Hi, we've got the next one. A garden-machine brand that rents mowers to grounds-keeping firms wants an all-wheel-drive robotic lawn mower, made for them under contract, 12,000 a year. Their two-wheel-drive robots get stuck on banks and roots. This one has to climb 60% slopes, drive at 0.5 m/s or more, and keep all four wheels on the ground when one of them runs over a 50 mm root. It mustn't tear the turf when it turns. It works inside a buried boundary wire, should notice big obstacles before it touches them, and has to stop when it's knocked, lifted or switched off by hand. IEC 60335-2-107 and IP44 apply.

It should cut at least 200 mm wide, with the height set electrically over at least 35 to 60 mm, blades at 2,475 rpm. Crews change blades out on the lawn with one hand tool. It runs on the brand's 18 V, 5 Ah pack (112 x 70 x 43 mm, 640 g), 100 minutes a charge at 40 W average. It backs into their existing station: 28 V, 7 A, two sprung fingers 48 mm apart and 138 mm above the ground, about 5 N each. It has to get through 650 mm passages and under benches 330 mm high, be no longer than 1,050 mm for the van shelf, and weigh under 20 kg so one person can carry it. People will lean on the carrying handle, so allow 300 N down on it.

The maker is a plastics moulder. Their biggest press takes a piece about 620 mm across, and they assemble by hand with power screwdrivers. They can't weld plastics.

# The design

**1. What the slope and the handle ask for**

I take 17.3 kg, or 170 N. A 60% slope is 31°, so gravity pulls back with 170 x 0.515 = 87 N. Rolling on grass, at an assumed 0.1, adds 15 N, which makes 102 N. The tyres need a grip of about 102 / 146 = 0.7.

The handle's 300 N is worst near its front end, 276 mm behind the front axle. With 510 mm between the axles, the front wheels carry 138 N of it. That puts 138 x 0.246 = 34 N m into the front end of whatever joins the axles.

**2. Turning without tearing the turf**

- Four fixed wheels, steered like a tank, are simplest. On a 510 mm wheelbase, a quarter turn on the spot drags every tyre 255 x 1.57 = 400 mm sideways. That strips grass.
- A steering motor between two bodies works, but adds a fifth travel drive and its gearing.
- I choose two bodies with a free vertical pivot directly over the rear axle. The rear wheels steer by running at different speeds. At rated torque they give 5 / 0.103 = 49 N each, and 14 N m over their 296 mm track. The pivot turns 120° each way, onto polyurethane buffers.

With the pivot over the axle, the rear wheels' reaction to the handle load puts no bending into the pivot on level ground with the bodies in line.

**3. Keeping four wheels down**

Sprung wheels would have to carry 100 mm long gearmotors through 50 mm of travel, with moving seals. Instead, a second free pivot lies along the mower, 238 mm high, and rolls 14° each way. A rear wheel can then rise 296 x sin 14° = 72 mm with the bodies in line.

**4. One pivot, used twice**

Both pivots share a hollow 20 mm stainless shaft, a 6904 and a 6804 bearing, a seal and an angle sensor. The harness runs through the 10 mm bore, and a coil under the yaw stud takes up its twist.

The bearings' middles are 19 mm apart, so the handle load puts about 1.7 kN on the smaller one, against a static rating of roughly 2 kN in stainless. If the M16 thread's core carried all 34 N m, it would see 34,000 / 209 = 163 MPa. Stainless 303 yields near 240. The nut's preload, the thread's notch and the mower's own weight come on top, and have to be worked out.

The link arm is die-cast A380 with 3 mm walls, because it must hold machined bearing seats. It is a loop with an opening about 100 mm across, so the structure is also the handle. A cast bracket joins it to the front body.

**5. Wheel drives**

Front wheels are 240 mm and rear wheels 206 mm, with cleated TPE tyres stretched on. Four equal 45 W gearmotors give 5 N m rated and 10 N m peak. If one wheel loses grip, the other three need 34 N each, or 4.1 N m at a front wheel. At 350° a second the smaller rear wheels set the pace: 0.63 m/s.

**6. Cutter and height**

Three swinging blades sweep 220 mm under a directly driven disc. The motor's rated 0.18 N m is 47 W at 2,475 rpm. Thick grass can use that, but the 40 W average cannot hold it for long.

An aluminium skid plate idles under the disc on its own bearing, so the ground doesn't brake the blades. Its 11 mm holes pass the 9 mm blade screws, which take a 3 mm hexagon key.

Motor, disc and guard move together on two 8 mm rods. A Tr8x2 screw lifts them with 100 N rated, against an estimated 15 N of weight. Its lead angle of 5° lies under the friction angle of about 8°, so it holds without power. A rubber bellows seals the moving motor to the chassis. A fork on the guard rides on a steel pin and takes the drag of the ground.

**7. Feeling knocks and lifts**

A contact strip at the nose would miss side knocks and lifting. So each body's whole shell floats on four rubber posts, with magnets over Hall sensors inside the sealed chassis.

Stopping 17.3 kg from 0.63 m/s takes 3.4 J. Over 4 mm that averages 860 N, over 11 mm 310 N. The front shell therefore yields 11 mm to the rear and 4 mm other ways. The rear shell yields 4 mm, so the controller reverses at no more than 0.63 x √(4/11) = 0.38 m/s. A lifted shell rises 5 mm before it carries the chassis.

Lifted by the arm, the rear body drops 3 mm along its stud, and the yaw sensor sees it. The stop button opens two switches in series. Either one shorts the motor windings, which brakes wheels and disc. Two ultrasonic sensors look ahead, and coils at the nose read the boundary wire.

**8. Water and wiring**

Each body has a screwed PC-ABS tub and lid. A 4.5 mm foam cord is squeezed into a 3.1 mm groove, by 31%. Leads enter through sealed sockets, and membranes let the air breathe. The battery lies in a bay that opens downward. Its leads pass from there into the tub, so the bay's lid has a gasket of its own.

**How it is made**

- Shells, covers and wheel faces: moulded ASA, for sunlight. The widest is 550 mm and fits the 620 mm press.
- Bumper, rear guard and skirt: moulded PP, for knocks.
- Tubs and lids: moulded PC-ABS, drafted, with most inside corners coved.
- Wheels: PP-GF30. Disc, motor flanges and bearing covers: PA6-GF30.
- Cutter carriage: acetal, with its guide holes reamed after moulding.
- Arm and bracket: die-cast, then both bearing seats bored in one set-up.
- Shafts, rods and bushes: turned stainless 303.
- Hexagon hubs: sintered stainless, one kind for four wheels and the disc.
- Stud plate, guide plates, strap, contacts and skid plate: stamped.
- Blades: stamped, hardened and ground.
- Bought: motors, bearings, battery, seals, posts, lead screw, sockets and sensors.

**Assembly and service**

1. Screw the gearmotors to their flanges and into the front tub. Add boards and cutter unit, then the cord and lid.
2. Build the arm with both pivots' bearings and screw its bracket to the front tub.
3. Build the rear body, raise its stud into the arm, and fit magnet and nut from above.
4. Fit battery, disc, blades, skid plate and front wheels.
5. Fit the console, then the front shell, bumper and rear guard.

The battery comes out from below after six lid screws, two strap screws and two plugs. The rear body comes off after one nut, the magnet under it and one plug; the nut and the plug's screw are reached under the arm's cap.

**Check against the brief**

- Slope 60%: torque met, 4.1 of 5 N m on three wheels. Grip to be tested.
- Speed: met, 0.63 m/s forwards against 0.5.
- 50 mm root: met up to about 35° of steering: 296 x (cos 35° x sin 14° - sin 35° x 25/510) = 50 mm, as the arm tips too. Missed in tighter turns, where rolling lifts one rear wheel less than 50 mm against the other. The controller therefore stays within 35°, at the cost of wider turns. A root that runs on under the body passes the rear guard's edge and the battery lid's underside, both 53 mm up, on firm ground only. Where the 4.5 mm cleats sink in, guard and lid strike it by up to 1.5 mm, so both must rise by more than that; a guard 45 mm up would strike it by 5 mm, and a lid 50 mm up would scrape it. It still meets the cutter at settings below 66 mm, and even at 70 mm where the cleats sink in fully, since the skid plate's cap hangs 16 mm under the blades: missed at every height asked for. The buyer must say whether rooty ground may be cut only where it is firm and at 66 to 70 mm, above the 35 to 60 mm asked for.
- Turf: to be tested.
- Boundary wire, obstacles, knocks, lifting and stop button: sensors and switches are fitted; their response is to be tested.
- Battery: met, the 112 x 70 mm pack lies in a 136 x 96 mm bay, with 52 mm above the lid for its 43 mm height.
- Cut: met, 220 mm wide (200 asked) and 30 to 70 mm high (35 to 60 asked), at 2,475 rpm.
- Blade change with one key: met.
- 100 minutes: 40 W uses 67 of 90 Wh. To be tested in real grass.
- Station: met for position, contacts 48 mm apart and 122 to 152 mm up for fingers at 138 mm; charging, and docking against the fingers' 10 N, to be tested.
- Passage and bench: met, 550 mm wide for 650 and 287 mm high for 330.
- Length: met, about 930 of 1,050 mm with the bodies in line.
- Mass: met, 17.3 kg, under 20.
- Handle, 300 N: not shown until the roll shaft's sum is complete; then to be tested. The bracket's lower screws each pull about 350 N out of plastic bosses.
- IP44: to be tested.
- Maker: met for joining, as no plastics are welded; besides power screwdrivers, the M16 nuts need spanners, the brass inserts a hot tool and the bearings a press. Assembly time for 12,000 a year isn't worked out yet.
- IEC 60335-2-107: missed as drawn. The blade tips stay 150 mm inside the front wheels' outer faces, but only about 70 mm inside the rear guard, whose edge is 53 mm up. The disc's own guard must reach lower behind them, until the standard's probes can't touch a blade at any height; it may drag in long grass. Its edge is 62 mm up at the highest setting, so lowered by more than 62 - 50 = 12 mm it meets a 50 mm root even there; lowered by 22 mm it would stand on the ground at the lowest. Its depth, and whether its rear edge must give way, have to be worked out with the probes. The rest of the standard is to be tested.

One risk stays open. Only weight holds the rear stud up, so on steep descents it can drop by itself. Beyond 12° nose down, the controller counts a drop as a lift only if the rear wheels run free or the tilt sensor feels the pull. Those thresholds need a prototype. A missed lift would bare running blades, so the controller stops the disc beyond 12° nose down; steep banks are cut only uphill or across. Whether that will do is a question for the buyer.

The model below still lacks the lower disc guard, and the higher rear guard and battery lid. Its release waits for those, for the shaft's sum, and for the buyer's answers on rooty ground and steep banks.

design.py (build123d, millimetres) builds the pieces and their assembly, and ends with product, the parts list, where each made piece names the folder of its shop programs. Its other words: bodies: what moves as one, the first standing still; joins: how the copies of a body hold; joints: a tree, each at 0 in the pose drawn; holds_by: the pair that keeps a setting, or hand, or load; lifted: off the floor for this move; stops: copies that meet at the end of a range; couples: gears, screws, belts and cables; followers: pushed along until they touch; rolls: how it runs on the floor; springs: their two ends; cables: drawn only; order: each copy with the way it comes from, and how far; show: about six seconds of the product at work; slack: loose by nature, but captive; along: threaded on before the wire is fixed; slings: cloth or cord fast to two bodies; yearly: how many are made in a year; spec: the ratings, loads, sizes and flows of such a product; drives: what moves each axis; unit: two parts of one bought reducer or screw. Part 1 of 5:

FILE: design.py
"""Articulated all-wheel-drive robotic lawn mower.

x forward, y left, z up; the origin lies on the floor under the front axle. Pieces of the rear body are drawn about the
foot of the yaw axis, wheels and pivots about their own axes.
"""
import math
from functools import cache
from types import SimpleNamespace as Sizes

from build123d import *


# ---------------------------------------------------------------- axes
WHEELBASE = 510
YAW, YAW_RANGE = 27, 120
ROLL_Z, ROLL_RANGE = 238, 14
CUTTER_X, CUT_TRAVEL = -100, 20  # blades 30 to 70 above the floor
FRONT = Sizes(radius=120, face=99, tab=80, outside=260, lugs=18)
REAR = Sizes(radius=103, face=89, tab=75, outside=166, lugs=15)

# ---------------------------------------------------------------- walls and screws
SHELL, WALL, THIN, RIB = 3.5, 3, 2.5, 1.8  # shells and tubs, lids, covers, ribs
DRAFT, LEAST_DRAFT, SHUT_DRAFT = 1, 0.7, 3.2  # the last on edges from which a mould's parting steps
COVE, THIN_COVE, RIB_COVE = WALL / 2, 1.2, 0.7  # in the inside corners between walls, between thin walls, and at the roots of ribs and bosses
COVER_GAP = 0.3  # between a cover and the shell under it
BOSS_D, PILOT_D, CLEAR_D, HEAD_ROOM = 8.6, 3.3, 4.6, 10  # for 4.2 thread-forming screws
SMALL_BOSS_D, SMALL_PILOT_D, SMALL_CLEAR_D = 6, 2.3, 3.2  # for 2.9 thread-forming screws
M3_CLEAR, M4_CLEAR, M5_CLEAR, M6_CLEAR = 3.4, 4.5, 5.5, 6.6
TAP_DRILLS, TAP_DEPTH, DRILL_DEPTH = {3: 2.5, 4: 3.3}, 9, 11.5  # blind threads in the castings
INSERT_D, INSERT_LENGTH, INSERT_BOSS_D = 5.6, 6, 11  # the hole for an M4 insert, whose knurl of 6.3 melts into its wall
MAGNET_D, MAGNET_H = 10, 4

# ---------------------------------------------------------------- wheels
WHEEL_WIDTH, TREAD, LUG_HEIGHT = 36, 3.2, 4.5
TYRE_GRIP, TYRE_BARB, TYRE_BARB_HALF, RIM_REBATE = 0.978, 1.5, 3.5, 2  # the tyre is stretched on, and six barbs drop into a rebate behind the rim
SIDEWALL_Z, TAB_Z, TYRE_BACK = -2, 0.5, -5.5
TAB_HALF, TAB_FLARE = 11.5, 40
DISH_R, DISH_Z, POCKET_Z, FACE_HOLE_R, FACE_SCREW_R = 38, -10, -20, 23, 34.5
CAP_R, CAP_BASE_R, CAP_Z, LOBE_R, BARB_HALF = 24.5, 32, 2, 43, 7
CAP_FIELD_D, POCKET_TIP_R, BACK_DISH = 41, 3, 3
HUB_FLATS, HUB_LENGTH, HUB_WEB, HUB_SCREW_R = 30, 12, 3, 11
SHAFT_FLATS, JOURNAL_D = 10, 12  # the motors' hexagon output
SEAL_GRIP, SEALING_WASHER = 0.2, (4.5, 7, 1)  # a lip seal's seat is so much under its size
GEAR_D, GEAR_LENGTH, MOTOR_LENGTH, GEAR_SCREW_R, GEAR_FACE = 42, 52, 48, 17.5, 6
FLANGE_SEAT, FLANGE_SCREW, COLLAR_LENGTH, FLANGE_PILOT_R = 54, (33, 18), 15, 24  # the seat lies so far inside the wheel's face

# ---------------------------------------------------------------- shell posts
POST_D, POST_LENGTH, POST_THREAD, POST_SPAN, EAR_RIB = 20, 40, 12, 22, 14
POST_PLAY, BUMP_STROKE, SHELL_LIFT = 4, 11, 5  # a shell yields so far every way, the front one further to the rear; both rise when they are lifted
POST_WINDOW = POST_D + 2 * POST_PLAY
POST_PIN, POST_WASHER = Sizes(d=8, length=25, head=13, head_height=5.5, thread=11), (8.4, 16, 1.6)  # a shoulder screw M6 to ISO 7379, and its washer to ISO 7089
LIFT_SEAT = POST_WASHER[2] - POST_PIN.length  # the washer's top, under the post's foot
NOSE_BUFFER_D, NOSE_BUFFER_LENGTH, NOSE_BUFFER_Z = 20, 22, 90  # the bumper's towers meet them after half the stroke
FRONT_POST_Z, REAR_POST_Z = 148, 128
FRONT_POSTS = [(108, 168, 0), (-106, 168, 0)]  # x, y, turn
REAR_POSTS = [(94, 111, 0), (-86, 97, 90)]

# ---------------------------------------------------------------- front body: style lines, from the nose to the rear
SEAM = [(0, 90), (56, 90), (99, 120), (190, 141), (276, 166)]  # (y, z) of the seam between shell and bumper
LEDGE = [(235, 0, 0), (232, 60, 0), (212, 126, 0), (180, 192, 0), (146, 272, 0), (102, 275, 0), (45, 275, 0), (-20, 275, 0), (-75, 275, 0), (-121, 275, 0), (-141, 240, 0), (-210, 168, 0), (-269, 88, 0), (-274, 0, 0)]
LEDGE_ROOT = [(225, 0, 0), (222, 58, 0), (203, 123, 0), (172, 188, 0), (140, 268, 0), (100, 274, 0), (45, 274, 0), (-20, 274, 0), (-75, 274, 0), (-120, 274, 0), (-140, 239, 0), (-209, 167, 0), (-268, 87, 0), (-273, 0, 0)]
SHOULDER = [(213, 0, 158), (210, 56, 158), (194, 120, 160), (165, 183, 169), (132, 263, 195), (95, 269, 240), (40, 269, 254), (-20, 269, 263), (-75, 268, 268), (-114, 264, 271), (-133, 229, 271), (-198, 158, 271), (-256, 82, 270), (-262, 0, 270)]
CREST = [(201, 0, 187), (199, 54, 187), (185, 114, 189), (158, 179, 192), (127, 211, 207), (101, 212, 244), (45, 212, 265), (-20, 212, 275), (-70, 212, 278), (-106, 210, 278), (-129, 195, 278), (-180, 145, 277), (-236, 78, 275), (-244, 0, 275)]
HUMP_FOOT = [(112, 0, 210), (111, 38, 210), (107, 72, 210), (99, 95, 211), (87, 106, 213), (66, 109, 217), (31, 110, 222), (-16, 112, 231), (-60, 116, 255), (-104, 122, 279), (-140, 122, 279), (-174, 104, 278), (-204, 60, 277), (-210, 0, 277)]
HUMP_CREST = [(55, 0, 248), (54, 28, 248), (51, 52, 249), (45, 70, 250), (35, 84, 252), (19, 91, 255), (-5, 94, 259), (-40, 96, 265), (-80, 99, 272), (-118, 104, 278), (-144, 104, 279), (-168, 90, 279), (-188, 52, 278), (-193, 0, 278)]
RECESS = [(33, 0, 236), (32, 22, 236), (29, 42, 236), (24, 56, 237), (16, 66, 238), (3, 72, 240), (-16, 75, 243), (-44, 77, 248), (-80, 78, 253), (-116, 80, 258), (-138, 80, 259), (-154, 70, 259), (-166, 42, 259), (-170, 0, 259)]
# the scooped channels between crest and hump: the share of the way across, and the heights
SCOOP = [(0.2, [191, 191, 192, 195, 206, 221, 227, 235, 252, 279, 278, 277, 275, 275]),
         (0.33, [194, 194, 194, 196, 205, 219, 225, 233, 251, 279, 278, 277, 276, 276]),
         (0.46, [197, 197, 197, 197, 200, 203, 207, 215, 244, 279, 278, 277, 276, 276]),
         (0.76, [204, 204, 203, 202, 202, 204, 208, 216, 245, 279, 279, 278, 277, 277]),
         (0.88, [207, 207, 207, 208, 211, 215, 220, 229, 253, 279, 279, 278, 277, 277])]
FRONT_ARCH = [(-112, 20, 0), (-100, 209, 0), (-80, 241, 30), (0, 234, 200), (82, 213, 60), (113, 166, 80), (128, 20, 0)]  # x, z, radius
GUARD_SEAM = 209
CONSOLE_OPENING = [(24, 0, 0), (19, 44, 30), (-10, 67, 40), (-112, 72, 10), (-134, 90, 10), (-320, 90, 0)]
SHELL_OPENING = [(28, 0, 0), (23, 47, 30), (-7, 71, 36), (-64, 73, 10), (-78, 136, 12), (-126, 136, 10), (-154, 90, 6), CONSOLE_OPENING[-1]]  # wider under the cover
COVER_OUTLINE = [(143, 0, 0), (143, 48, 6), (196, 79, 10), (209, 100, 0), (260, 100, 0), (260, 223, 0), (150, 223, 20), (90, 231, 200), (8, 230, 20), (-35, 238, 20), (-84, 234, 4), (-150, 110, 10), (-152, 0, 0)]
COVER_EDGE = [(0, 167.5), (112, 167.5), (240, 179)]  # (y, z) of the cover's front edge
EYE_SLOT = [(180, 101, 4), (230, 101, 0), (200, 196, 0), (152, 186, 4)]  # the ultrasonic sensors look out here
EYE_SILL = [(90, 154), (200, 165)]
EYE, EYE_TURN, EYE_D = (191, 122, 163), 22, 10  # the middle of a transducer's face, which lies flush in the slot
EYE_SCREW, EYE_SEAT = (-26, 12), 7  # from that face
COVER_SCREWS = [(148, 104, 181), (30, 150, 192), (-80, 218, 262)]  # x, y, z of the seat
BUMPER_Z, BUMPER_END = 60, 120
BUMPER_OPENING = [(194, 0, 0), (193, 42, 8), (179, 48, 8), (177, 72, 8), (186, 84, 8), (160, 156, 100), (142, 186, 8), (100, 190, 0), (-300, 190, 0)]
BUMPER_TOWERS, BUMPER_TOWER_Z, BUMPER_GUSSETS = [(190, 60), (136, 206)], 168, [(240, 62, 86), (180, 229, 130)]
GUARD_FOOT = [(40, 0, 0), (40, 130, 0), (30, 259, 0), (-60, 259, 0), (-120, 259, 0), (-170, 257, 0), (-200, 216, 0), (-240, 152, 0), (-277, 88, 0), (-282, 0, 0)]
GUARD_WALL = [(35, 0, 0), (35, 128, 0), (26, 253, 0), (-60, 253, 0), (-105, 253, 0), (-126, 251, 0), (-152, 222, 0), (-212, 158, 0), (-268, 86, 0), (-273, 0, 0)]
GUARD_LEDGE_HEIGHTS = [100, 100, 100, 100, 100, 124, 124, 122, 118, 118]
GUARD_OPENING = [(60, 0, 0), (60, 186, 0), (-138, 186, 8), (-196, 108, 8), (-214, 96, 8), (-240, 104, 8), (-260, 72, 60), (-264, 0, 0)]
GUARD_Z, GUARD_SIDE_Z, GUARD_END = 53, 55, -126  # clear of a root of 50
GUARD_TOWERS, GUARD_TOWER_Z = [(-138, 200), (-210, 116)], 254
FRONT_MAGNETS, FRONT_MAGNET_Z = [(112, 56)], 182

# ---------------------------------------------------------------- rear body: style lines, from its front to the tail
TAIL_LEDGE = [(182, 0, 0), (178, 62, 0), (160, 122, 0), (124, 178, 0), (80, 179, 0), (30, 179, 0), (-30, 179, 0), (-80, 179, 0), (-121, 179, 0), (-149, 135, 0), (-176, 70, 0), (-184, 0, 0)]
TAIL_WAIST = [(180, 0, 0), (176, 61, 0), (158, 121, 0), (122, 177, 0), (80, 178, 0), (30, 178, 0), (-30, 178, 0), (-78, 178, 0), (-114, 175, 0), (-141, 131, 0), (-168, 68, 0), (-176, 0, 0)]
TAIL_STEP = [(175, 0, 162), (171, 59, 162), (153, 118, 162), (117, 174.5, 163), (82, 176, 180), (33, 176, 186), (-30, 176, 182), (-78, 175, 164), (-111, 171.5, 162), (-137.5, 129, 162), (-164, 67, 162), (-172, 0, 162)]
TAIL_SHOULDER = [(171, 0, 166), (167, 58, 166), (149, 115, 166), (113, 173, 169), (84, 175, 206), (36, 175, 222), (-30, 175, 224), (-78, 174, 219), (-106, 165, 202), (-128, 126, 198), (-154, 66, 197), (-161, 0, 197)]
TAIL_CREST = [(158, 0, 170), (154, 54, 170), (138, 105, 171), (106, 140, 177), (76, 138, 211), (32, 136, 223), (-25, 136, 224), (-68, 136, 222), (-95, 136, 216), (-114, 112, 214), (-134, 60, 213), (-140, 0, 213)]
TAIL_SCOOP = [(142, 0, 173), (138, 48, 173), (124, 92, 174), (100, 120, 177), (68, 120, 189), (30, 120, 203), (-20, 122, 214), (-60, 122, 220), (-85, 118, 217), (-102, 98, 216), (-121, 54, 215), (-126, 0, 215)]
TAIL_HUMP_FOOT = [(120, 0, 178), (116, 38, 178), (104, 72, 178), (84, 96, 181), (58, 106, 189), (26, 110, 203), (-18, 111, 214), (-54, 106, 219), (-76, 96, 218), (-93, 78, 217), (-110, 44, 216), (-115, 0, 216)]
TAIL_HUMP_CREST = [(101, 0, 197), (97, 32, 197), (85, 58, 197), (68, 76, 198), (48, 90, 201), (21, 99, 208), (-15, 100, 215), (-46, 90, 218), (-66, 78, 218), (-82, 61, 217), (-97, 34, 217), (-102, 0, 217)]
REAR_ARCH = [(-120, 60, 0), (-106, 150, 100), (-78, 193, 50), (0, 201, 200), (68, 186, 80), (91, 160, 0), (100, 60, 0)]
TAIL_LEDGE_Z, TAIL_SEAM, SKIRT_SEAM, TURRET_OPENING_R = 118, 114, 160, 84
TAIL_COVER_OUTLINE = [(164, 0, 200), (160, 60, 120), (140, 118, 60), (113, 153, 12), (70, 149, 200), (-70, 146, 6), (-100, 108, 10), (-96, 70, 6), (-60, 40, 0), (-60, 0, 0)]
TAIL_TABS, TAIL_COVER_MAGNETS = [(-62, 128)], [(128, 30, 166)]
FENDER_PAD, FENDER_PAD_TILT = (-92, 137, 213), -14  # the raised pad behind each corner of the cover
FENDER_GATE, GATE_RELIEF_D, GATE_RELIEF_Z = (-15, 142), 7.5, 224.4  # on the crest, under a relief in the cover
SKIRT_Z, SKIRT_END, SKIRT_TOWERS, SKIRT_TOWER_Z = 88, 111, [(136, 116)], 148
SKIRT_OPENING = [(163, 0, 0), (159, 60, 200), (146, 100, 6), (121, 102, 8), (119, 132, 4), (60, 132, 0), (-220, 132, 0)]
TAIL_Z, TAIL_END, TAIL_TOWERS, TAIL_TOWER_Z = 78, -111, [(-126, 100)], 184
TAIL_LIPS, TAIL_LIP_Z = (9.25, 9.75), 106  # stations of the ribs that back the tail bumper's upper edge
TAIL_OPENING = [(220, 0, 0), (220, 126, 0), (-112, 126, 4), (-115, 86, 8), (-146, 84, 6), (-158, 50, 100), (-162, 0, 0)]
CONTACT_X, CONTACT_Y, CONTACT_Z, CONTACT_WINDOW = -148, 24, 166, (44, 152)
REAR_MAGNETS, REAR_MAGNET_Z = [(-104, 28)], 159

# ---------------------------------------------------------------- link arm and console
ARM_FOOT = [(-142, 0, 0), (-142, 45, 0), (-146, 78, 0), (-220, 79, 0), (-300, 79, 0), (-380, 79, 0), (-450, 78, 0), (-510, 66, 0), (-560, 46, 0), (-576, 18, 0), (-577, 0, 0)]
ARM_SIDE = [(-147, 0, 255), (-147, 44, 255), (-151, 76, 255), (-220, 77, 258), (-300, 77, 260), (-380, 77, 260), (-446, 76, 258), (-500, 63, 246), (-553, 43, 230), (-568, 17, 226), (-569, 0, 226)]
ARM_SHOULDER = [(-156, 0, 268), (-156, 42, 268), (-160, 70, 268), (-222, 71, 277), (-300, 71, 281), (-380, 71, 280), (-438, 68, 276), (-482, 52, 273), (-514, 30, 273), (-524, 12, 273), (-525, 0, 273)]
ARM_GRIP = [(-294, 0, 285), (-294, 26, 285), (-297, 50, 284), (-320, 55, 285), (-350, 55, 285), (-385, 55, 284), (-415, 54, 282), (-440, 44, 281), (-448, 25, 281), (-450, 10, 281), (-450, 0, 281)]
ARM_HEM = [(-100, 200, 0), (-100, 253, 0), (-452, 253, 14), (-484, 225, 6), (-620, 225, 0), (-620, 200, 0)]  # x, z, radius
ARM_FORK = [(-100, 0, 0), (-100, 49, 0), (-243, 49, 8), (-243, 0, 0)]
ARM_HATCH = [(-462, 0, 0), (-462, 22, 8), (-540, 22, 8), (-540, 0, 0)]
ARM_CAP_OUTLINE = [(-455, 0, 0), (-455, 34, 8), (-520, 34, 60), (-590, 30, 0), (-590, 0, 0)]
ARM_CAP_HEM = 228
ARM_COVER_SCREWS, ARM_CAP_SCREW, ARM_SEAT_Z = [(-276, 58), (-463, 49)], (-470, 0), 259
CONSOLE_PLAN = [(12, 0, 0), (8, 40, 26), (-18, 61, 36), (-116, 65, 10), (-138, 31, 10), (-172, 31, 8), (-172, 0, 0)]
CONSOLE_Z, DECK = 226, [(30, 251), (-105, 264), (-190, 264)]  # the deck's (x, z)
CONSOLE_LEGS, KEYPAD = [(-28, 46), (-104, 46)], (-66, -49)
HOOD_BASE, HOOD_ARCHES = 240, [(9, 25, 258), (-16, 32, 267), (-42, 35, 275), (-70, 37, 280), (-98, 38, 284), (-126, 38, 286)]
HOOD_SCREWS, HOOD_SEAT_Z = [(-24, 0), (-64, 0)], 253
BUTTON_FOOT = [(-128, 0, 0), (-128, 20, 0), (-129, 34, 0), (-155, 34, 0), (-210, 34, 0), (-239, 33, 0), (-240, 20, 0), (-240, 0, 0)]
BUTTON_Z, BUTTON_TOP, BUTTON_HINGE, BUTTON_SWING = 271, 287, (-141, 277), 5.65  # its rear edge lands on the roll bracket
BUTTON_SPRING_X, SPRING_TOP, SPRING_PEG_Z, STOP_SWITCH = -160, 281, 276, (-162, 15)
SWITCH_BODY, SWITCH_OFFSET, SWITCH_H, SWITCH_TRAVEL, SWITCH_GAP = (5.3, 13.3, 6.5), 3.5, 8.9, 2.1, 0.5  # pressed by 1.5, it trips at 0.8
BUTTON_PIN_D, BUTTON_PIN_LENGTH, BUTTON_PIN_EYE, BUTTON_PIN_SEAT, BUTTON_LUG_Y = 3, 65, 3.2, 2.96, 27
PEG_D, PEG_BACK, BOOT_SEAT_D, SMALL_SEALING_WASHER = 3.8, 0.8, 8, (3.2, 6, 1)  # a boot seals each of the button's pegs in the deck
BOARD, PANEL_Z, PANEL_PLAN = 1.6, 249, (-167, -122, 25)
PANEL_SCREWS = [(-146, 20), (-146, -20), (-127, 0)]

# ---------------------------------------------------------------- chassis: rims, bosses and what lies inside
FRONT_TUB = [(156, 0, 0), (156, 84, 20), (112, 132, 20), (64, 132, 9), (54, 191, 9), (-54, 191, 9), (-64, 132, 9), (-150, 124, 30), (-222, 62, 12), (-222, 0, 0)]
FRONT_FLOOR, FRONT_RIM, FRONT_LID_Z = 76, 160, 174
FRONT_RIM_SCREWS = [(166.5, 42), (142, 115), (82, 142.5), (67, 178), (-67, 178), (-142, 135.5), (-211, 85.5), (-232.5, 0)]
LID_TOWER_Z, CONSOLE_SEAT_Z, GASKET = CONSOLE_Z - 1, 234, 1.5  # gaskets of foam are pressed to 1
TOWER_HATCH = (-120, -34, 9, 13)  # x, y and half sizes: the plugs of panel, radio and home sensor pass it
REAR_TUB = [(142, 0, 0), (142, 86, 24), (62, 86, 9), (54, 97, 9), (-54, 97, 9), (-62, 58, 20), (-130, 58, 20), (-130, 0, 0)]
REAR_FLOOR, REAR_RIM, REAR_LID_Z = 62, 140, 151
REAR_RIM_SCREWS = [(152.5, 30), (142.5, 86.5), (65, 97.2), (-67, 85), (-108, 68.5), (-140.5, 0)]
RIM_WIDTH, RIM_DEPTH, GROOVE, GROOVE_DEPTH, CORD_D = 7.5, 6.3, (-0.7, 5.7), 3.1, 4.5
TURRET_R, TURRET_Z = 76, 202
LOOP_WELL_R, LOOP_SLOT, LOOP_R = 34, 12, 25  # the harness is coiled in a well of the turret, which drains by a slot to the rear
BAY, BAY_ROOF, BAY_SEAT = (28, 124, 68, 8), 108, REAR_FLOOR + 1.5  # x0, x1, half width, radius; the lid's seat is recessed
LABEL_FIELD, FLOOR_DIMPLE_X = (-55, -18, 39, 8), -11
BAY_SCREWS = [(34, 77.5), (34, -77.5), (118, 77.5), (118, -77.5), (18.5, 0), (133.5, 0)]
BATTERY, BATTERY_Z, BATTERY_LID_Z = (51, 121, 56, 5), 65, 53  # the lid too is clear of a root of 50
STRAP_X, STRAP_Y, STRAP_WIDTH, STRAP_THICKNESS = 84, 62, 20, 1
WIDE_PLUG, NARROW_PLUG = (12, 24), (-20, 10)  # y, width
REAR_VENT, FRONT_VENT = (-65, 0), (62, 0)
POWER_SOCKET_D, LEAD_SOCKET_D, SOCKET_FLANGE, SOCKET_THREAD, BOOT_Z, BOOT_REACH = 16, 12, 2.5, 8, 9, 10  # sealed sockets in the lids, and their angled plugs
FRONT_SOCKETS = {"harness": (-192, -46, 90), "roll angle": (-204, 46, -90), "yaw angle": (-188, 62, -90), "left eye": (100, 104, 45), "right eye": (100, -104, -45)}  # x, y, the plug's turn
REAR_SOCKETS = {"harness": (-90, 0, 0), "contacts": (-112, 0, 180)}
RADIO_X, RADIO_SCREW_Y, RADIO_Z = -60, 26, 233
HOME_SENSOR = (-60, -40)  # on the tower, over a magnet of the carriage

# ---------------------------------------------------------------- boards: x0, x1, half width
MAIN_BOARD, MAIN_BOARD_Z = (22, 118, 85), 92
LOOP_BOARD = (124, 148, 66)
REAR_BOARD, REAR_BOARD_Z = (46, 134, 64), 119
POWER_BOARD, POWER_BOARD_Z = (-120, -30, 48), 82
HALL_BOARD, HALL_SCREW_Y, HALL_DROP = (-8, 8, 15), 11, 11
ANGLE_BOARD = (-6, *HALL_BOARD[1:])  # its pot leaves room for a socket of 24 on the pivot's nut
BOARD_EDGE = 5
MAIN_PLUGS = {"harness": (33, -36), "left wheel": (66, 74), "right wheel": (66, -74), "cutter": (33, 34), "height": (29, -62), "panel": (29, -15), "radio": (29, 14), "roll angle": (29, 58), "yaw angle": (29, 69),
              "loop": (111, -16), "home": (111, 16), "left Hall": (111, 52), "right Hall": (111, -52), "left eye": (111, 68), "right eye": (111, -68)}
REAR_PLUGS = {"feed": (56, 24), "gauge": (53, -14), "left wheel": (88, 53), "right wheel": (94, -53), "left Hall": (53, 48), "right Hall": (53, -48)}
POWER_PLUGS = {"battery": (-38, 22), "charge": (-38, -10), "harness": (-111, 18), "feed": (-58, 38), "contacts": (-111, -28), "gauge": (-52, 1)}
LOOP_PLUG, PANEL_PLUG, KEYPAD_PLUG, HALL_LEADS = (131, -16), (-136, 0), (-132, -20.4), (4, 0)
POWER_PLUG_H, MOTOR_PLUG_H, SIGNAL_PLUG_H = 12.8, 9.9, 6

# ---------------------------------------------------------------- pivots: z runs along the shaft from the seat of its collar
YAW_Z, ROLL_X = 206, -246
PIVOT_D, PIVOT_BORE, PIVOT_THREAD, PIVOT_PITCH, PIVOT_FLAT, COLLAR_D = 20, 10, 16, 1.5, 7, 25  # a flat along both threads clocks plate and magnet
PIVOT_TAIL, HOUSING_FACE, BEARING_B, BEARING_TOP, HOUSING_TOP, PIVOT_END = -18, 8, 28, 35, 37, 53
YAW_DROP = 3  # the stud slides so far down in its bearings when the mower is lifted by the arm
PIVOT_SHOULDER, ROLL_RING = BEARING_TOP + YAW_DROP, (20.2, 23, YAW_DROP + 0.5)  # on the roll shaft this ring takes the travel up
BIG_BEARING, SMALL_BEARING, RING_MAGNET, MAGNET_HUB = (37, 9), (32, 7), (28, 4), (23, 1)  # outside, width; the hub meets the inner ring only
BEARING_SEATS = [BIG_BEARING[0] - 0.02, SMALL_BEARING[0] + 0.02]  # N7 locates, H7 floats
LIP_D, LIP_Z = 30, BEARING_TOP + 0.4  # the shoulder behind the floating seat
COVER_SCREW_R, SENSOR_R, SENSOR_Z = 28, 25, 41
POT = Sizes(wall=1.3, floor=1.5, board=2.7, height=9, ear=2.5, screw_y=21)  # an angle board is potted in it
STUD_PLATE_D, STUD_PLATE, STUD_SCREW_R, STUD_SINK_D, STUD_PEG_D = 100, 4, 41, 8.6, 5
KEYED_HOLE, LOCK_PLATE = (PIVOT_THREAD + 0.2, PIVOT_FLAT + 0.1), 2.5
BUFFER_D, BUFFER_H, STOP_PIN_D, STOP_SPACER, STOP_LUG = 12, 8, 7, 4, 5
ARM_PLAN = [(ROLL_X, 0, 0), (ROLL_X, 73, 6), (-442, 73, 80), (-492, 54, 60), (-528, 33, 20), (-538, 12, 12), (-538, 0, 0)]
ARM_OPENING, ARM_FLOOR, ARM_TOP, ARM_HEAD_R, ARM_HEAD_Z, YOKE_Z, YOKE_WALL = (-446, -298, 50, 16), 229, 252.5, 54, 216, 217, 6
YOKE_PAD, YOKE_BRACE, YOKE_DRAIN = 30, [(ROLL_X - 4, 25), ARM_COVER_SCREWS[0], (-287, 72)], (-258, 60)  # a rib braces the nut's pad against each rail, by way of the cover's tower
HARNESS_PLUG, HARNESS_PLUG_D, HARNESS_PLUG_AT = (-467, -19), 14, (-21, 1, -14)  # its screw; its two ends in x and its axis in y from there
BRACKET_PLAN = [(-23.5, 0, 0), (-23.5, 30, 8), (24, 69, 6), (38, 69, 6), (52, 48, 10), (153, 48, 3), (153, 20, 2), (46, 20, 8), (46, 0, 0)]  # x points down
BRACKET_SCREWS, BRACKET_PLATE, BUFFER_Y = [(96, 35), (140, 35)], 3, 60
BRACKET_GUSSETS = [((12, 13), (25, 21), 6), ((25, 21), (74, 23.5), 3), ((25, 21), (42, 44.5), 3), ((41, 44), (74, 44), 3)]  # from, to, thickness: a stem forks at each boss of the pot
GUSSET_EDGE = [(20, 34), (74, 14)]  # (x, z) of their sloping edge
GUIDE_PIN, GUIDE_PIN_D, GUIDE_PIN_LENGTH = (149, 2), 3, 90  # (x, z): across the lugs at the bracket's feet

# ---------------------------------------------------------------- cutter: x from its axis, z from the floor at the middle height
SWEEP_R, DISC_R, BLADE_R, BLADE, BLADE_HOLE = 110, 98, 85, (35, 18, 0.6), 5.6
DISC_Z, DISC_HUB_Z, DISC_SOCKET, SKID_R, SKID_SCREW_R = 51.5, 58, 6, 95, 21
SKID_BEARING, SKID_BEARING_Z, SKID_THICKNESS = (10, 26, 8), 41, 2  # a 6000
SKID_Z, SKID_DISH = SKID_BEARING_Z - SKID_THICKNESS, (34, 50, 3)  # the plate's underside in the middle; the cone that stiffens it: from r, to r, rise
SKID_SEAT_D, SKID_SEAT_DEPTH, SKID_BUSH_D, SKID_SPACER_D = SKID_BEARING[1] - 0.02, SKID_BEARING[2], 14, 12  # N7
DISC_GUARD_PLAN = [(20, 0, 0), (20, 119, 0), (-45, 119, 30), (-92, 92, 30), (-132, 36, 12), (-132, 0, 0)]
DISC_GUARD_Z, DISC_GUARD_HEM, DISC_GUARD_HOLES = 63, 42, (-117, 26)
FORK_HALF, FORK_BLADE, FORK_SLOT = 19.4, 3, GUIDE_PIN_D + 0.4  # the guard's fork rides on the guide pin, and takes the drag of the ground
RECESS_R, RECESS_Z, RECESS_STEP, WELL_R, WELL_Z = 103, 88, 28, 58, 138  # behind the step the whole floor is raised
CARRIAGE_Z, CARRIAGE_R, CARRIAGE_TOP, BUSH_LENGTH, NUT_Z = 72, 34, 163, 26, 181
CARRIAGE_RIB, HOME_MAGNET, HOME_MAGNET_Z = 23, (40, -36), 198
CUTTER_MOTOR, CUTTER_SCREW_R, CUTTER_SEAL_D = (60, 58), 23, 53  # six holes: three for the carriage, three for the guard
ROD_D, ROD_AT, LIFT_X, GUIDE_Z, GUIDE_SCREWS = 8, (66, 30), 80, 140, (71, (45, -45, 135, -135))
BUSHES = (ROD_D + 0.1, ROD_D + 0.3)  # reamed: one guides, the other only keeps the carriage from turning
GUIDE_PLATE, GUIDE_OPENING = 3, 106
SPIGOT_D, SPIGOT_LENGTH, SPIGOT_HOLE = 6, 1.7, 6.08  # the rods' ends stand in punched holes
ROD_FOOT = GUIDE_Z + GUIDE_PLATE
ROD_TOP = CARRIAGE_TOP + BUSH_LENGTH + CUT_TRAVEL
LIFT_LEAD, LIFT_MOTOR, LIFT_SCREW_Y, NUT_SCREW_Y = 2, (25, 46), 8.5, 11
NUT_D, NUT_FLOAT, THRUST_WASHER, THRUST_PLAY = 13, 0.4, (5.2, 10, 1), 0.15  # the nut finds its place on the screw before it is tightened


# ---------------------------------------------------------------- plain features
def slope(length, angle=DRAFT):
    return abs(length) * math.tan(math.radians(angle))


def polar(r, angle):
    return r * math.cos(math.radians(angle)), r * math.sin(math.radians(angle))


def circle_of(r, count, start=0):
    return [polar(r, start + 360 * k / count) for k in range(count)]


def pairs(places):
    """Each place, and its mirror image."""
    return [(x, side * y, *rest) for x, y, *rest in places for side in (1, -1)]


def whole(half):
    """An outline from its left half."""
    left = [p for p in half if p[1] > 0 or p[2] > 0]
    return left + [(x, -y, r) for x, y, r in reversed(left) if y > 0]


def rectangle(x0, x1, half, r=0):
    return [(x1, -half, r), (x1, half, r), (x0, half, r), (x0, -half, r)]


def turns_of(corners):
    """The unit ways into and out of each corner, and the turn between them."""
    spots = [Vector(x, y) for x, y, _ in corners]
    ways = [(b - a).normalized() for a, b in zip(spots, spots[1:] + spots[:1])]
    return [(u, v, math.atan2(u.cross(v).Z, u.dot(v))) for u, v in zip(ways[-1:] + ways, ways)]


def grown(corners, grow):
    """Corners (x, y, radius), moved outward."""
    turns = turns_of(corners)
    out = grow * math.copysign(1, sum(turn for _, _, turn in turns))
    return [(x + out * (u.Y + v.Y) / (1 + u.dot(v)), y - out * (u.X + v.X) / (1 + u.dot(v)), max(r + out * math.copysign(1, turn), 0.5) if r else 0) for (x, y, r), (u, v, turn) in zip(corners, turns)]


def outline(corners, grow=0, z=0):
    """A closed wire through corners (x, y, radius), grown outward."""
    bends = []
    for (x, y, r), (u, v, turn) in zip(grown(corners, grow), turns_of(corners)):
        spot, reach = Vector(x, y, z), r * math.tan(abs(turn) / 2)
        bends.append([spot - u * reach, spot + (v - u).normalized() * (r / math.cos(turn / 2) - r), spot + v * reach] if r else [spot])
    edges = []
    for bend, following in zip(bends, bends[1:] + bends[:1]):
        edges += [Edge.make_three_point_arc(*bend)] if len(bend) > 1 else []
        edges.append(Edge.make_line(bend[-1], following[0]))
    return Wire(edges)


def block(corners, root, tip, grow=0, angle=DRAFT):
    """An outline, grown at its root, that narrows toward its tip by the draft."""
    return Solid.make_loft([outline(corners, grow, root), outline(corners, grow - slope(tip - root, angle), tip)], ruled=True)


def across(corners, y0, y1):
    """A side view (x, z, radius) drawn out across the mower."""
    return Solid.extrude(Plane.XZ.offset(-y0) * Face(outline(corners)), (0, y1 - y0, 0))


def along(corners, x0, x1):
    """A front view (y, z, radius) drawn out along the mower."""
    return Solid.extrude(Plane.YZ.offset(x0) * Face(outline(corners)), (x1 - x0, 0, 0))


def peg(x, y, root, tip, d, angle=DRAFT):
    """An upright boss or hole, d across at its tip and wider toward its root."""
    plane = Plane((x, y, root), z_dir=(0, 0, math.copysign(1, tip - root)))
    if not angle:
        return Solid.make_cylinder(d / 2, abs(tip - root), plane)
    return Solid.make_cone(d / 2 + slope(tip - root, angle), d / 2, abs(tip - root), plane)


def bore(x, y, start, end, d):
    return peg(x, y, start, end, d, 0)


def pilot(x, y, start, end, d=PILOT_D):
    """A cored hole for a thread-forming screw, d across in the middle of the screw's grip."""
    return peg(x, y, start, end, d - 2 * slope(abs(end - start) - 7, LEAST_DRAFT), LEAST_DRAFT)


def rib(a, b, root, tip, thickness=RIB, angle=LEAST_DRAFT):
    """An upright rib from a to b, so thick at its tip."""
    a, b = Vector(*a), Vector(*b)
    side = (b - a).cross(Vector(0, 0, 1)).normalized() * (thickness / 2)
    return block([(p.X, p.Y, 0) for p in (a + side, b + side, b - side, a - side)], root, tip, slope(tip - root, angle), angle)


def spun(profile):
    """A profile of (r, z) turned about z."""
    return Solid.revolve(Face(Wire.make_polygon([(r, 0, z) for r, z in profile])), 360, Axis.Z)


def blended(profile):
    """A profile of (r, z, radius) turned about z."""
    return Solid.revolve(Plane.XZ * Face(outline(profile)), 360, Axis.Z)


def lying_in(plane, shape):
    return [face for face in shape.faces() if all(abs(plane.to_local_coords(edge @ 0.4).Z) < 1e-3 for edge in face.edges())]


def eased(solid, z, r):
    """A solid with the edges of its face at this height rounded."""
    return solid.fillet(r, lying_in(Plane.XY.offset(z), solid)[0].edges())


def rounded_block(plan, root, tip, grow, r, angle=DRAFT):
    return eased(block(plan, root, tip, grow, angle), tip, r)


def inside_corners(shape, *heights):
    """The edges in which two faces meet in a sharp, hollow corner: all of them, or those that lie at these heights."""
    sides = {}
    for face in shape.faces():
        for edge in face.edges():
            if not heights or any(all(abs((edge @ u).Z - z) < 1e-3 for u in (0.2, 0.7)) for z in heights):
                sides.setdefault(edge, []).append(face.normal_at(edge @ 0.5))
    return ShapeList(edge for edge, normals in sides.items() if normals[0].cross(edge % 0.5).dot(normals[-1]) > 0.3)


def coved(shape, r, *heights):
    return shape.fillet(r, inside_corners(shape, *heights))


# ---------------------------------------------------------------- sculpted skins
# A skin runs through style lines, from its open rim to its crown. A line lists the control points (x, y, z) of its
# left half from the front to the rear; the skin is straight from line to line and blended over each.
def on_line(line, t):
    """The point of a style line at station t."""
    k, last = round(t), len(line) - 1
    f = t - k + 0.5
    a, b, c = ((x, y if 0 <= i <= last else -y, z) for i in (k - 1, k, k + 1) for x, y, z in [line[last - abs(last - abs(i))]])
    return Vector(*(p * (1 - f) ** 2 / 2 + q * (0.5 + f * (1 - f)) + r * f * f / 2 for p, q, r in zip(a, b, c)))


def inset(line, by, rise=0, level=None):
    """A line drawn in from another in plan, and raised or set level."""
    ring = [(line[1][0], -line[1][1], 0), *line, (line[-2][0], -line[-2][1], 0)]
    ways = [(Vector(*b[:2]) - Vector(*a[:2])).normalized() for a, b in zip(ring, ring[1:])]
    steps = [(u + v) * (by / (1 + u.dot(v))) for u, v in zip(ways, ways[1:])]
    return [(x - s.Y, y + s.X, z + rise if level is None else level) for (x, y, z), s in zip(line, steps)]


def between(outer, inner, share, heights):
    """A line that lies between two others in plan, at heights of its own."""
    return [(a[0] + (b[0] - a[0]) * share, a[1] + (b[1] - a[1]) * share, z) for a, b, z in zip(outer, inner, heights)]


def height_at(profile, at):
    """The height of a polyline of (place, height)."""
    (a, low), (b, high) = next((pair for pair in zip(profile, profile[1:]) if at <= pair[1][0]), profile[-2:])
    return low + (high - low) * (at - a) / (b - a)


def skin(lines, out=0, fine=0):
    """The left half of the solid inside a skin, grown by out. lines: (line, blend) or (line, blend, height as a function of the point);
    the first and the last are level. fine: stations at the front that carry small features."""
    stations = [k / 8 for k in range(8 * fine)] + [k / 4 for k in range(4 * fine, 4 * len(lines[0][0]) - 3)]
    grid = [[on_line(line, t) for t in stations] for line, *_ in lines]
    grid = [[Vector(p.X, p.Y, row[2](p)) for p in points] if len(row) > 2 else points for points, row in zip(grid, lines)]
    way = 1 if grid[-1][0].Z > grid[0][0].Z else -1

    def moved(k):
        """Line k, set out by the same distance from the strips on both its sides."""
        points = grid[k]
        ends = [Vector(points[1].X, -points[1].Y, points[1].Z), *points, Vector(points[-2].X, -points[-2].Y, points[-2].Z)]
        strips = [[(b - a).cross(q - p).normalized() * way for a, b, p, q in zip(ends, ends[2:], grid[j], grid[j + 1])] for j in (max(k - 1, 0), min(k, len(grid) - 2))]
        points = [p + (m + n) * (out / (1 + m.dot(n))) for p, m, n in zip(points, *strips)]
        height = {0: grid[0][0].Z, len(grid) - 1: grid[-1][0].Z + way * out}.get(k)
        return [Vector(p.X, p.Y if 0 < i < len(points) - 1 else 0, p.Z if height is None else height) for i, p in enumerate(points)]

    def rail(points):
        speeds = [Vector(0, points[1].Y / stations[1], 0), Vector(0, -4 * points[-2].Y, 0)]
        return Wire([Edge.make_spline(points, speeds, parameters=stations, scale=False)])

    rows = [moved(k) for k in range(len(grid))]
    legs = [[b - a for a, b in zip(low, high)] for low, high in zip(rows, rows[1:])]
    rim = last = rail(rows[0])
    faces = []
    for points, (_, blend, *_), before, after in zip(rows[1:], lines[1:], legs, legs[1:]):
        reach = [(blend ** -4 + (0.45 * u.length) ** -4 + (0.45 * v.length) ** -4) ** -0.25 for u, v in zip(before, after)]
        ins, outs = ([d.normalized() * r for d, r in zip(leg, reach)] for leg in (before, after))
        start, end = rail([p - u for p, u in zip(points, ins)]), rail([p + v for p, v in zip(points, outs)])
        crown = rail([p + (v - u) / 4 for p, u, v in zip(points, ins, outs)])
        faces += Shell.make_loft([last, start], ruled=True).faces() + Shell.make_loft([start, crown, end]).faces()
        last = end
    top = rail(rows[-1])
    faces += Shell.make_loft([last, top], ruled=True).faces()
    caps = [Face(Wire([*half.edges(), Edge.make_line(half @ 1, half @ 0)])) for half in (rim, top)]
    middle = Face(Wire([edge for face in faces + caps for edge in face.edges() if abs((edge @ 0.5).Y) < 1e-4]))
    return sewn([*faces, *caps, middle])


def sewn(faces):
    solid = Solid(Shell(faces))
    return solid if solid.volume > 0 else Solid(solid.wrapped.Reversed())


def hollowed(outside, room, rim_z):
    """A half skin less the room in it, which opens at the rim and toward the middle plane."""
    faces = [*outside.faces(), *room.faces()]
    for plane in (Plane.XY.offset(rim_z), Plane.XZ):
        (lid,), openings = lying_in(plane, outside), lying_in(plane, room)
        faces = [face for face in faces if face not in (lid, *openings)] + list(lid.cut(*openings).faces())
    return sewn(faces)


def doubled(half):
    """A left half joined to its mirror image."""
    middle = lying_in(Plane.XZ, half)
    faces = [face for face in half.faces() if face not in middle]
    return sewn(faces + [face.mirror(Plane.XZ) for face in faces])


def shrunk(line, share, x, level):
    """A level line, drawn in toward a point of the middle plane."""
    return [(x + (p[0] - x) * share, p[1] * share, level) for p in line]


def level(line, z):
    return [(x, y, z) for x, y, _ in line]


def form_of(lines, outer=0, inner=-SHELL, fine=0, hanging=(), partings=(), trims=(), standing=(), bores=(), wells=()):
    """What the left half of a moulded shell is made of: its skin and the room in it, less the bosses that hang there;
    trims that shape its edges, and partings: trims that the mould's parting follows outward; towers that stand on it; bores that open to the inside and wells that open to the outside."""
    room = skin(lines, inner, fine)
    return Sizes(outside=skin(lines, outer, fine), room=room.cut(*hanging) if hanging else room, rim_z=lines[0][0][0][2], partings=partings, trims=trims, standing=standing, bores=bores, wells=wells)


def sculpted(form):
    with BuildPart() as half:
        add(hollowed(form.outside, form.room, form.rim_z))
        for trim in [*form.partings, *form.trims]:
            add(trim, mode=Mode.SUBTRACT)
        if form.standing:
            add(form.standing)
        if form.bores or form.wells:
            add([*form.bores, *form.wells], mode=Mode.SUBTRACT)
    return doubled(half.part)


# ---------------------------------------------------------------- front body: shells
def front_lines(hump):
    """The cover rises in a hump round the console; the shell runs on flat beneath it."""
    def over_seam(rise):
        return lambda p: rise + height_at(SEAM, p.Y if p.X > 0 else SEAM[-1][0])
    scoop = [(between(CREST, HUMP_FOOT, share, heights), 7) for share, heights in SCOOP]
    middle = [(0.7 * x - 20, 0.7 * y, z) for x, y, z in RECESS]
    rise = [scoop[-1], (HUMP_FOOT, 7), (HUMP_CREST, 6), (inset(HUMP_CREST, 11, 1), 6), (RECESS, 6), (middle, 4)] if hump else [(between(middle, middle, 0, SCOOP[-2][1]), 4)]
    return [(inset(LEDGE, -6, level=70), 0), (LEDGE, 3, over_seam(5)), (LEDGE_ROOT, 4, over_seam(16)), (SHOULDER, 8), (CREST, 9), *scoop[:-1], *rise, (shrunk(RECESS, 0.4, -68, 245), 0)]


def under(profile, x0, x1, drop=0, r=8):
    """All that lies under a line of (y, z), from x0 to x1."""
    reach = 320
    left = [(y, z - drop, r) for y, z in profile[1:-1]] + [(reach, height_at(profile, reach) - drop, 0), (reach + 10, 20, 0)]
    return along(left + [(-y, z, radius) for y, z, radius in reversed(left)], x0, x1)


def post_sockets(posts, seat, top):
    """The cups by which a shell stands on its posts: their walls, and the wells for the screws."""
    cups = [peg(x, y, top, seat, POST_D + 0.6) for x, y, _ in posts]
    wells = [peg(x, y, top, seat + WALL, POST_D - 4.4) + bore(x, y, seat + WALL + 1, seat - 1, M6_CLEAR) for x, y, _ in posts]
    return cups, wells


def screw_bosses(places, seat, top, *depths):
    """Bosses that hang down to a seat, and their pilot holes, which are cored up to the wall."""
    return [peg(x, y, top, seat, BOSS_D, LEAST_DRAFT) for x, y in places], [pilot(x, y, seat - 1, seat + depth) for (x, y), depth in zip(places, depths)]


def magnet_tubes(places, seat, top):
    """Tubes that carry a magnet in their mouth, and their bores."""
    tubes = [peg(x, y, top, seat, MAGNET_D + 3.6, LEAST_DRAFT) for x, y in places]
    return tubes, [bore(x, y, seat - 1, seat + MAGNET_H, MAGNET_D) + peg(x, y, seat, top - 12, MAGNET_D - 2, LEAST_DRAFT) for x, y in places]


def towers_of(places, foot, top):
    """Hollow towers for a screw that is driven from below: their walls, and their bores."""
    walls = [peg(x, y, foot + 1, top, HEAD_ROOM + 3.6, LEAST_DRAFT) for x, y in places]
    return walls, [peg(x, y, foot - 2, top - WALL, HEAD_ROOM - 0.6, LEAST_DRAFT) + bore(x, y, top - WALL - 1, top + 1, CLEAR_D) for x, y in places]


def eye_frames():
    x, y, z = EYE
    return [Pos(x, side * y, z) * Rot(0, 0, side * EYE_TURN) for side in (1, -1)]


@cache
def front_shell_form():
    cups, wells = post_sockets(FRONT_POSTS, FRONT_POST_Z + POST_LENGTH, 290)
    nose, nose_pilots = screw_bosses(BUMPER_TOWERS, BUMPER_TOWER_Z, 215, 17, 28.5)
    rear, rear_pilots = screw_bosses(GUARD_TOWERS, GUARD_TOWER_Z, 285, 18, 18)
    tubes, pockets = magnet_tubes(FRONT_MAGNETS, FRONT_MAGNET_Z, 212.5)
    sleeves = [peg(x, y, z + 35, z - WALL, BOSS_D + 5.4, 2) for x, y, z in COVER_SCREWS]
    for x, y in pairs([EYE_SCREW]):
        nose.append(eye_frames()[0] * peg(x, y, 45, EYE_SEAT, SMALL_BOSS_D, LEAST_DRAFT))
        nose_pilots.append(eye_frames()[0] * pilot(x, y, EYE_SEAT - 1, EYE_SEAT + 16, SMALL_PILOT_D))
    wells += [peg(x, y, z + 35, z, BOSS_D + 0.6, 2) + bore(x, y, z + 1, z - WALL - 1, CLEAR_D) for x, y, z in COVER_SCREWS]
    eye = block(EYE_SLOT, 205, 150, 2, 3) - along([*((y, z, 0) for y, z in EYE_SILL), (210, 140, 0), (80, 140, 0)], 140, 240)
    hem = block(rectangle(-320, -90, 300), 20, GUARD_SEAM) - bore(*FRONT_POSTS[-1][:2], FRONT_POST_Z + POST_LENGTH - 1, GUARD_SEAM + 1, POST_D + 4)
    trims = [across(FRONT_ARCH, 236, 300), under(SEAM, 100, 260), hem, block(whole(SHELL_OPENING), 185, 295, 3, 3)]
    return form_of(front_lines(False), fine=3, trims=trims, hanging=cups + nose + rear + tubes + sleeves, bores=nose_pilots + rear_pilots + pockets, wells=[*wells, eye])


def make_front_shell():
    """The grey floating shell with nose and wheel arches; it runs on under the orange cover."""
    return sculpted(front_shell_form())


@cache
def front_cover_form():
    bosses = [peg(x, y, z + 35, z, BOSS_D, LEAST_DRAFT) for x, y, z in COVER_SCREWS]
    pilots = [pilot(x, y, z - 1, z + 15) for x, y, z in COVER_SCREWS]
    around = block(rectangle(-320, 300, 320), 20, 300) - block(whole(COVER_OUTLINE), 305, 15, 5, 2)
    trims = [around, under(COVER_EDGE, 130, 290, r=0), block(whole(CONSOLE_OPENING), 195, 295, 3.5, 3)]
    return form_of(front_lines(True), COVER_GAP + THIN, COVER_GAP, 3, trims=trims, hanging=bosses, bores=pilots)


def make_front_cover():
    """The orange top with its two scooped channels."""
    return sculpted(front_cover_form())


@cache
def bumper_form():
    lines = [(inset(LEDGE, 0.5, level=185), 0), (inset(LEDGE, 3.5, level=82), 8), (inset(LEDGE, 11, level=BUMPER_Z), 6), (shrunk(LEDGE, 0.5, 0, BUMPER_Z), 0)]
    above = block(rectangle(BUMPER_END - 20, 300, 310), 200, 70, angle=0) - under(SEAM, 0, 310, drop=0.6)
    behind = block(rectangle(-330, BUMPER_END + 4, 320), 200, 50, angle=SHUT_DRAFT)
    walls, holes = towers_of(BUMPER_TOWERS, BUMPER_Z, BUMPER_TOWER_Z)
    gussets = [rib(tower, (x, y), BUMPER_Z - 2, top, 1.6) for tower, (x, y, top) in zip(BUMPER_TOWERS, BUMPER_GUSSETS)]
    return form_of(lines, partings=[above, behind], trims=[block(whole(BUMPER_OPENING), 70, 55, angle=3)], hanging=gussets, standing=walls, wells=holes)


def make_bumper():
    return sculpted(bumper_form())


@cache
def rear_guard_form():
    ledge = [(x, y, z) for (x, y, _), z in zip(inset(GUARD_FOOT, 3), GUARD_LEDGE_HEIGHTS)]
    top = GUARD_SEAM - 1
    lines = [(level(GUARD_FOOT, GUARD_Z), 0), (ledge, 6), (level(GUARD_WALL, 142), 7), (inset(GUARD_WALL, 2, level=top), 6), (shrunk(GUARD_WALL, 0.4, -100, top), 0)]
    ahead = block(rectangle(GUARD_END - 4, 100, 310), 30, 220, angle=SHUT_DRAFT)
    side = along([(82, 35, 0), (102, GUARD_SIDE_Z, 0), (300, GUARD_SIDE_Z, 0), (300, 35, 0)], -320, 0)
    walls, holes = towers_of(GUARD_TOWERS, top - THIN, GUARD_TOWER_Z)
    return form_of(lines, partings=[ahead, side], trims=[block(whole(GUARD_OPENING), 195, 215, angle=3)], standing=walls, bores=holes)


def make_rear_guard():
    """The front body's rear wall, which wraps round behind both front wheels."""
    return sculpted(rear_guard_form())

# ---------------------------------------------------------------- rear body: shells
def tail_lines():
    return [(inset(TAIL_LEDGE, -1, level=100), 0), (level(TAIL_LEDGE, TAIL_LEDGE_Z), 3), (level(TAIL_WAIST, TAIL_LEDGE_Z + 7), 4), (inset(TAIL_WAIST, 1.5, level=SKIRT_SEAM - 2), 2), (TAIL_STEP, 2),
            (TAIL_SHOULDER, 8), (TAIL_CREST, 8), (TAIL_SCOOP, 6), (TAIL_HUMP_FOOT, 6), (TAIL_HUMP_CREST, 6), ([(0.7 * x, 0.7 * y, z - 2) for x, y, z in TAIL_HUMP_CREST], 4), (shrunk(TAIL_HUMP_CREST, 0.3, 0, 206), 0)]


def tail_lip(t, grow=0):
    """A rib under the fender's ledge that reaches down behind the tail bumper's wall."""
    outer, inner = (on_line(inset(TAIL_LEDGE, by), t) for by in (5.9 - grow, 17 + grow))
    return rib((outer.X, outer.Y), (inner.X, inner.Y), 200, TAIL_LIP_Z - grow, 1.8 + 2 * grow, 0.5)


@cache
def rear_fender_form():
    cups, wells = post_sockets(REAR_POSTS, REAR_POST_Z + POST_LENGTH, 230)
    (skirt, skirt_pilots), (tail, tail_pilots) = screw_bosses(SKIRT_TOWERS, SKIRT_TOWER_Z, 225, 19), screw_bosses(TAIL_TOWERS, TAIL_TOWER_Z, 225, 20)
    contact, contact_pilot = peg(CONTACT_X, CONTACT_Y, 225, CONTACT_Z, BOSS_D, LEAST_DRAFT), pilot(CONTACT_X, CONTACT_Y, CONTACT_Z - 1, CONTACT_Z + 34)
    tubes, pockets = magnet_tubes(REAR_MAGNETS, REAR_MAGNET_Z, 224)
    for x, y, z in TAIL_COVER_MAGNETS:  # a well with a magnet, for the cover's magnet to stand on
        cups.append(peg(x, y, z + 25, z - MAGNET_H - 2, MAGNET_D + 8, 2))
        wells.append(peg(x, y, z + 25, z, MAGNET_D + 4.2, 2) + bore(x, y, z + 1, z - MAGNET_H, MAGNET_D))
    wells += [Pos(x, y) * block(rectangle(-2.2, 2.2, 7, 1), 230, 205, 0.6, 3) for x, y in TAIL_TABS]
    half, top = CONTACT_WINDOW
    apron = block(rectangle(80, 220, 220), 60, SKIRT_SEAM).cut(*(bore(x, y, SKIRT_TOWER_Z - 1, SKIRT_SEAM + 1, BOSS_D + 2) for x, y in SKIRT_TOWERS))
    partings = [across(REAR_ARCH, 140, 220), apron, block(rectangle(-220, -100, 220), 60, TAIL_SEAM).cut(*(tail_lip(t, 0.7) for t in TAIL_LIPS)),
                along([(half + 8, 90, 0), (half, top, 8), (-half, top, 8), (-half - 8, 90, 0)], -220, -162)]
    trims = [peg(0, 0, 180, 230, 2 * TURRET_OPENING_R - 2, 3)]
    pad = Pos(*FENDER_PAD) * Rot(0, FENDER_PAD_TILT, 0) * rounded_block(rectangle(-10, 10, 5, 4), 0, 4.5, 0, 1, 20)
    return form_of(tail_lines(), partings=partings, trims=trims, hanging=[*cups, *tubes, *skirt, *tail, contact, *map(tail_lip, TAIL_LIPS)], standing=[pad], bores=[*pockets, *skirt_pilots, *tail_pilots, contact_pilot], wells=wells)


def make_rear_fender():
    return sculpted(rear_fender_form())


@cache
def rear_cover_form():
    tabs = [Pos(x, y) * block(rectangle(-1.1, 1.1, 6, 0.6), 232, 209, 0.2, LEAST_DRAFT) for x, y in TAIL_TABS]
    tubes = [peg(x, y, z + 25, z, MAGNET_D + 3.6, LEAST_DRAFT) for x, y, z in TAIL_COVER_MAGNETS]
    pockets = [bore(x, y, z - 1, z + MAGNET_H, MAGNET_D) + peg(x, y, z, z + 14, MAGNET_D - 2, LEAST_DRAFT) for x, y, z in TAIL_COVER_MAGNETS]
    relief = peg(*FENDER_GATE, GATE_RELIEF_Z - 2, GATE_RELIEF_Z, GATE_RELIEF_D, 20)
    around = block(rectangle(-220, 220, 220), 60, 240) - block(whole(TAIL_COVER_OUTLINE), 245, 55, 1.5, 2)
    return form_of(tail_lines(), COVER_GAP + THIN, COVER_GAP, trims=[around, peg(0, 0, 180, 230, 2 * TURRET_OPENING_R, 3)], hanging=tabs + tubes, bores=[*pockets, relief])


def make_rear_cover():
    """The orange rear cover: two tabs in slots at its rear, two magnets at its front."""
    return sculpted(rear_cover_form())


@cache
def fender_skirt_form():
    lines = [(inset(TAIL_WAIST, 1, level=175), 0), (inset(TAIL_WAIST, 4, level=112), 10), (inset(TAIL_WAIST, 8, level=SKIRT_Z), 6), (shrunk(TAIL_WAIST, 0.4, 0, SKIRT_Z), 0)]
    above, behind = block(rectangle(-220, 220, 200), 190, SKIRT_SEAM - 0.8), block(rectangle(-220, SKIRT_END + 2, 200), 190, 70, angle=2)
    walls, holes = towers_of(SKIRT_TOWERS, SKIRT_Z, SKIRT_TOWER_Z)
    edge = [on_line(TAIL_WAIST, 0.17 + k / 3) for k in range(5)]
    ribs = [rib((p.X - 12, p.Y), (p.X + 5, p.Y), SKIRT_Z - 2, SKIRT_SEAM - 8, 1) for p in edge]
    return form_of(lines, trims=[above, behind, block(whole(SKIRT_OPENING), 96, 80, angle=3)], hanging=ribs, standing=walls, wells=holes)


def make_fender_skirt():
    """The black, ribbed apron under the fender's front edge."""
    return sculpted(fender_skirt_form())


@cache
def tail_bumper_form():
    lines = [(inset(TAIL_LEDGE, -1, level=125), 0), (inset(TAIL_LEDGE, 1, level=108), 5), (inset(TAIL_LEDGE, 8, level=TAIL_Z), 7), (shrunk(TAIL_LEDGE, 0.4, 0, TAIL_Z), 0)]
    above, ahead = block(rectangle(-220, 220, 200), 140, TAIL_SEAM - 0.8), block(rectangle(TAIL_END - 1, 220, 200), 140, 60, angle=3)
    walls, holes = towers_of(TAIL_TOWERS, TAIL_Z, TAIL_TOWER_Z)
    return form_of(lines, trims=[above, ahead, block(whole(TAIL_OPENING), 86, 70, angle=3)], standing=walls, wells=holes)


def make_tail_bumper():
    return sculpted(tail_bumper_form())


# ---------------------------------------------------------------- link arm: covers
def arm_lines():
    return [(level(ARM_FOOT, 212), 0), (ARM_SIDE, 5), (ARM_SHOULDER, 7), (ARM_GRIP, 6), (inset(ARM_GRIP, 7, level=240), 5), (shrunk(ARM_GRIP, 0.4, -372, 240), 0)]


@cache
def arm_cover_form():
    bosses, pilots = screw_bosses(ARM_COVER_SCREWS, ARM_SEAT_Z, 290, 19.5, 15.5)
    trims = [across(ARM_HEM, -100, 100), block(whole(ARM_FORK), 240, 295, 1.5, 3), block(whole(ARM_HATCH), 230, 290, 2, 3)]
    return form_of(arm_lines(), inner=-THIN, trims=trims, hanging=bosses, bores=pilots)


def make_arm_cover():
    """The light grey loop over the link arm, which is also the carrying handle."""
    return sculpted(arm_cover_form())


@cache
def arm_cap_form():
    x, y = ARM_CAP_SCREW
    well = peg(x, y, 290, ARM_SEAT_Z + WALL, BOSS_D + 0.4) + bore(x, y, ARM_SEAT_Z + WALL + 1, ARM_SEAT_Z - 1, CLEAR_D)
    around = block(rectangle(-620, -100, 120), 200, 300) - block(whole(ARM_CAP_OUTLINE), 305, 195, 1, 2)
    return form_of(arm_lines(), COVER_GAP + THIN, COVER_GAP, trims=[around, block(rectangle(-610, -440, 60), 200, ARM_CAP_HEM)], hanging=[peg(x, y, 290, ARM_SEAT_Z, BOSS_D + 4.6)], wells=[well])


def make_arm_cap():
    """The dark cap over the yaw stud's nut and the rear cable's plug."""
    return sculpted(arm_cap_form())


# ---------------------------------------------------------------- console
def deck_z(x):
    return height_at([(-a, z) for a, z in DECK], -x)


def below_deck(drop=0, knee=0):
    return across([*((x, z - drop, r) for (x, z), r in zip(DECK, (0, knee, 0))), (DECK[-1][0], 200, 0), (DECK[0][0], 200, 0)], -90, 90)


def button_pin_hole(d, reach=50):
    x, z = BUTTON_HINGE
    return Solid.make_cylinder(d / 2, 2 * reach, Plane((x, -reach, z), z_dir=(0, 1, 0)))
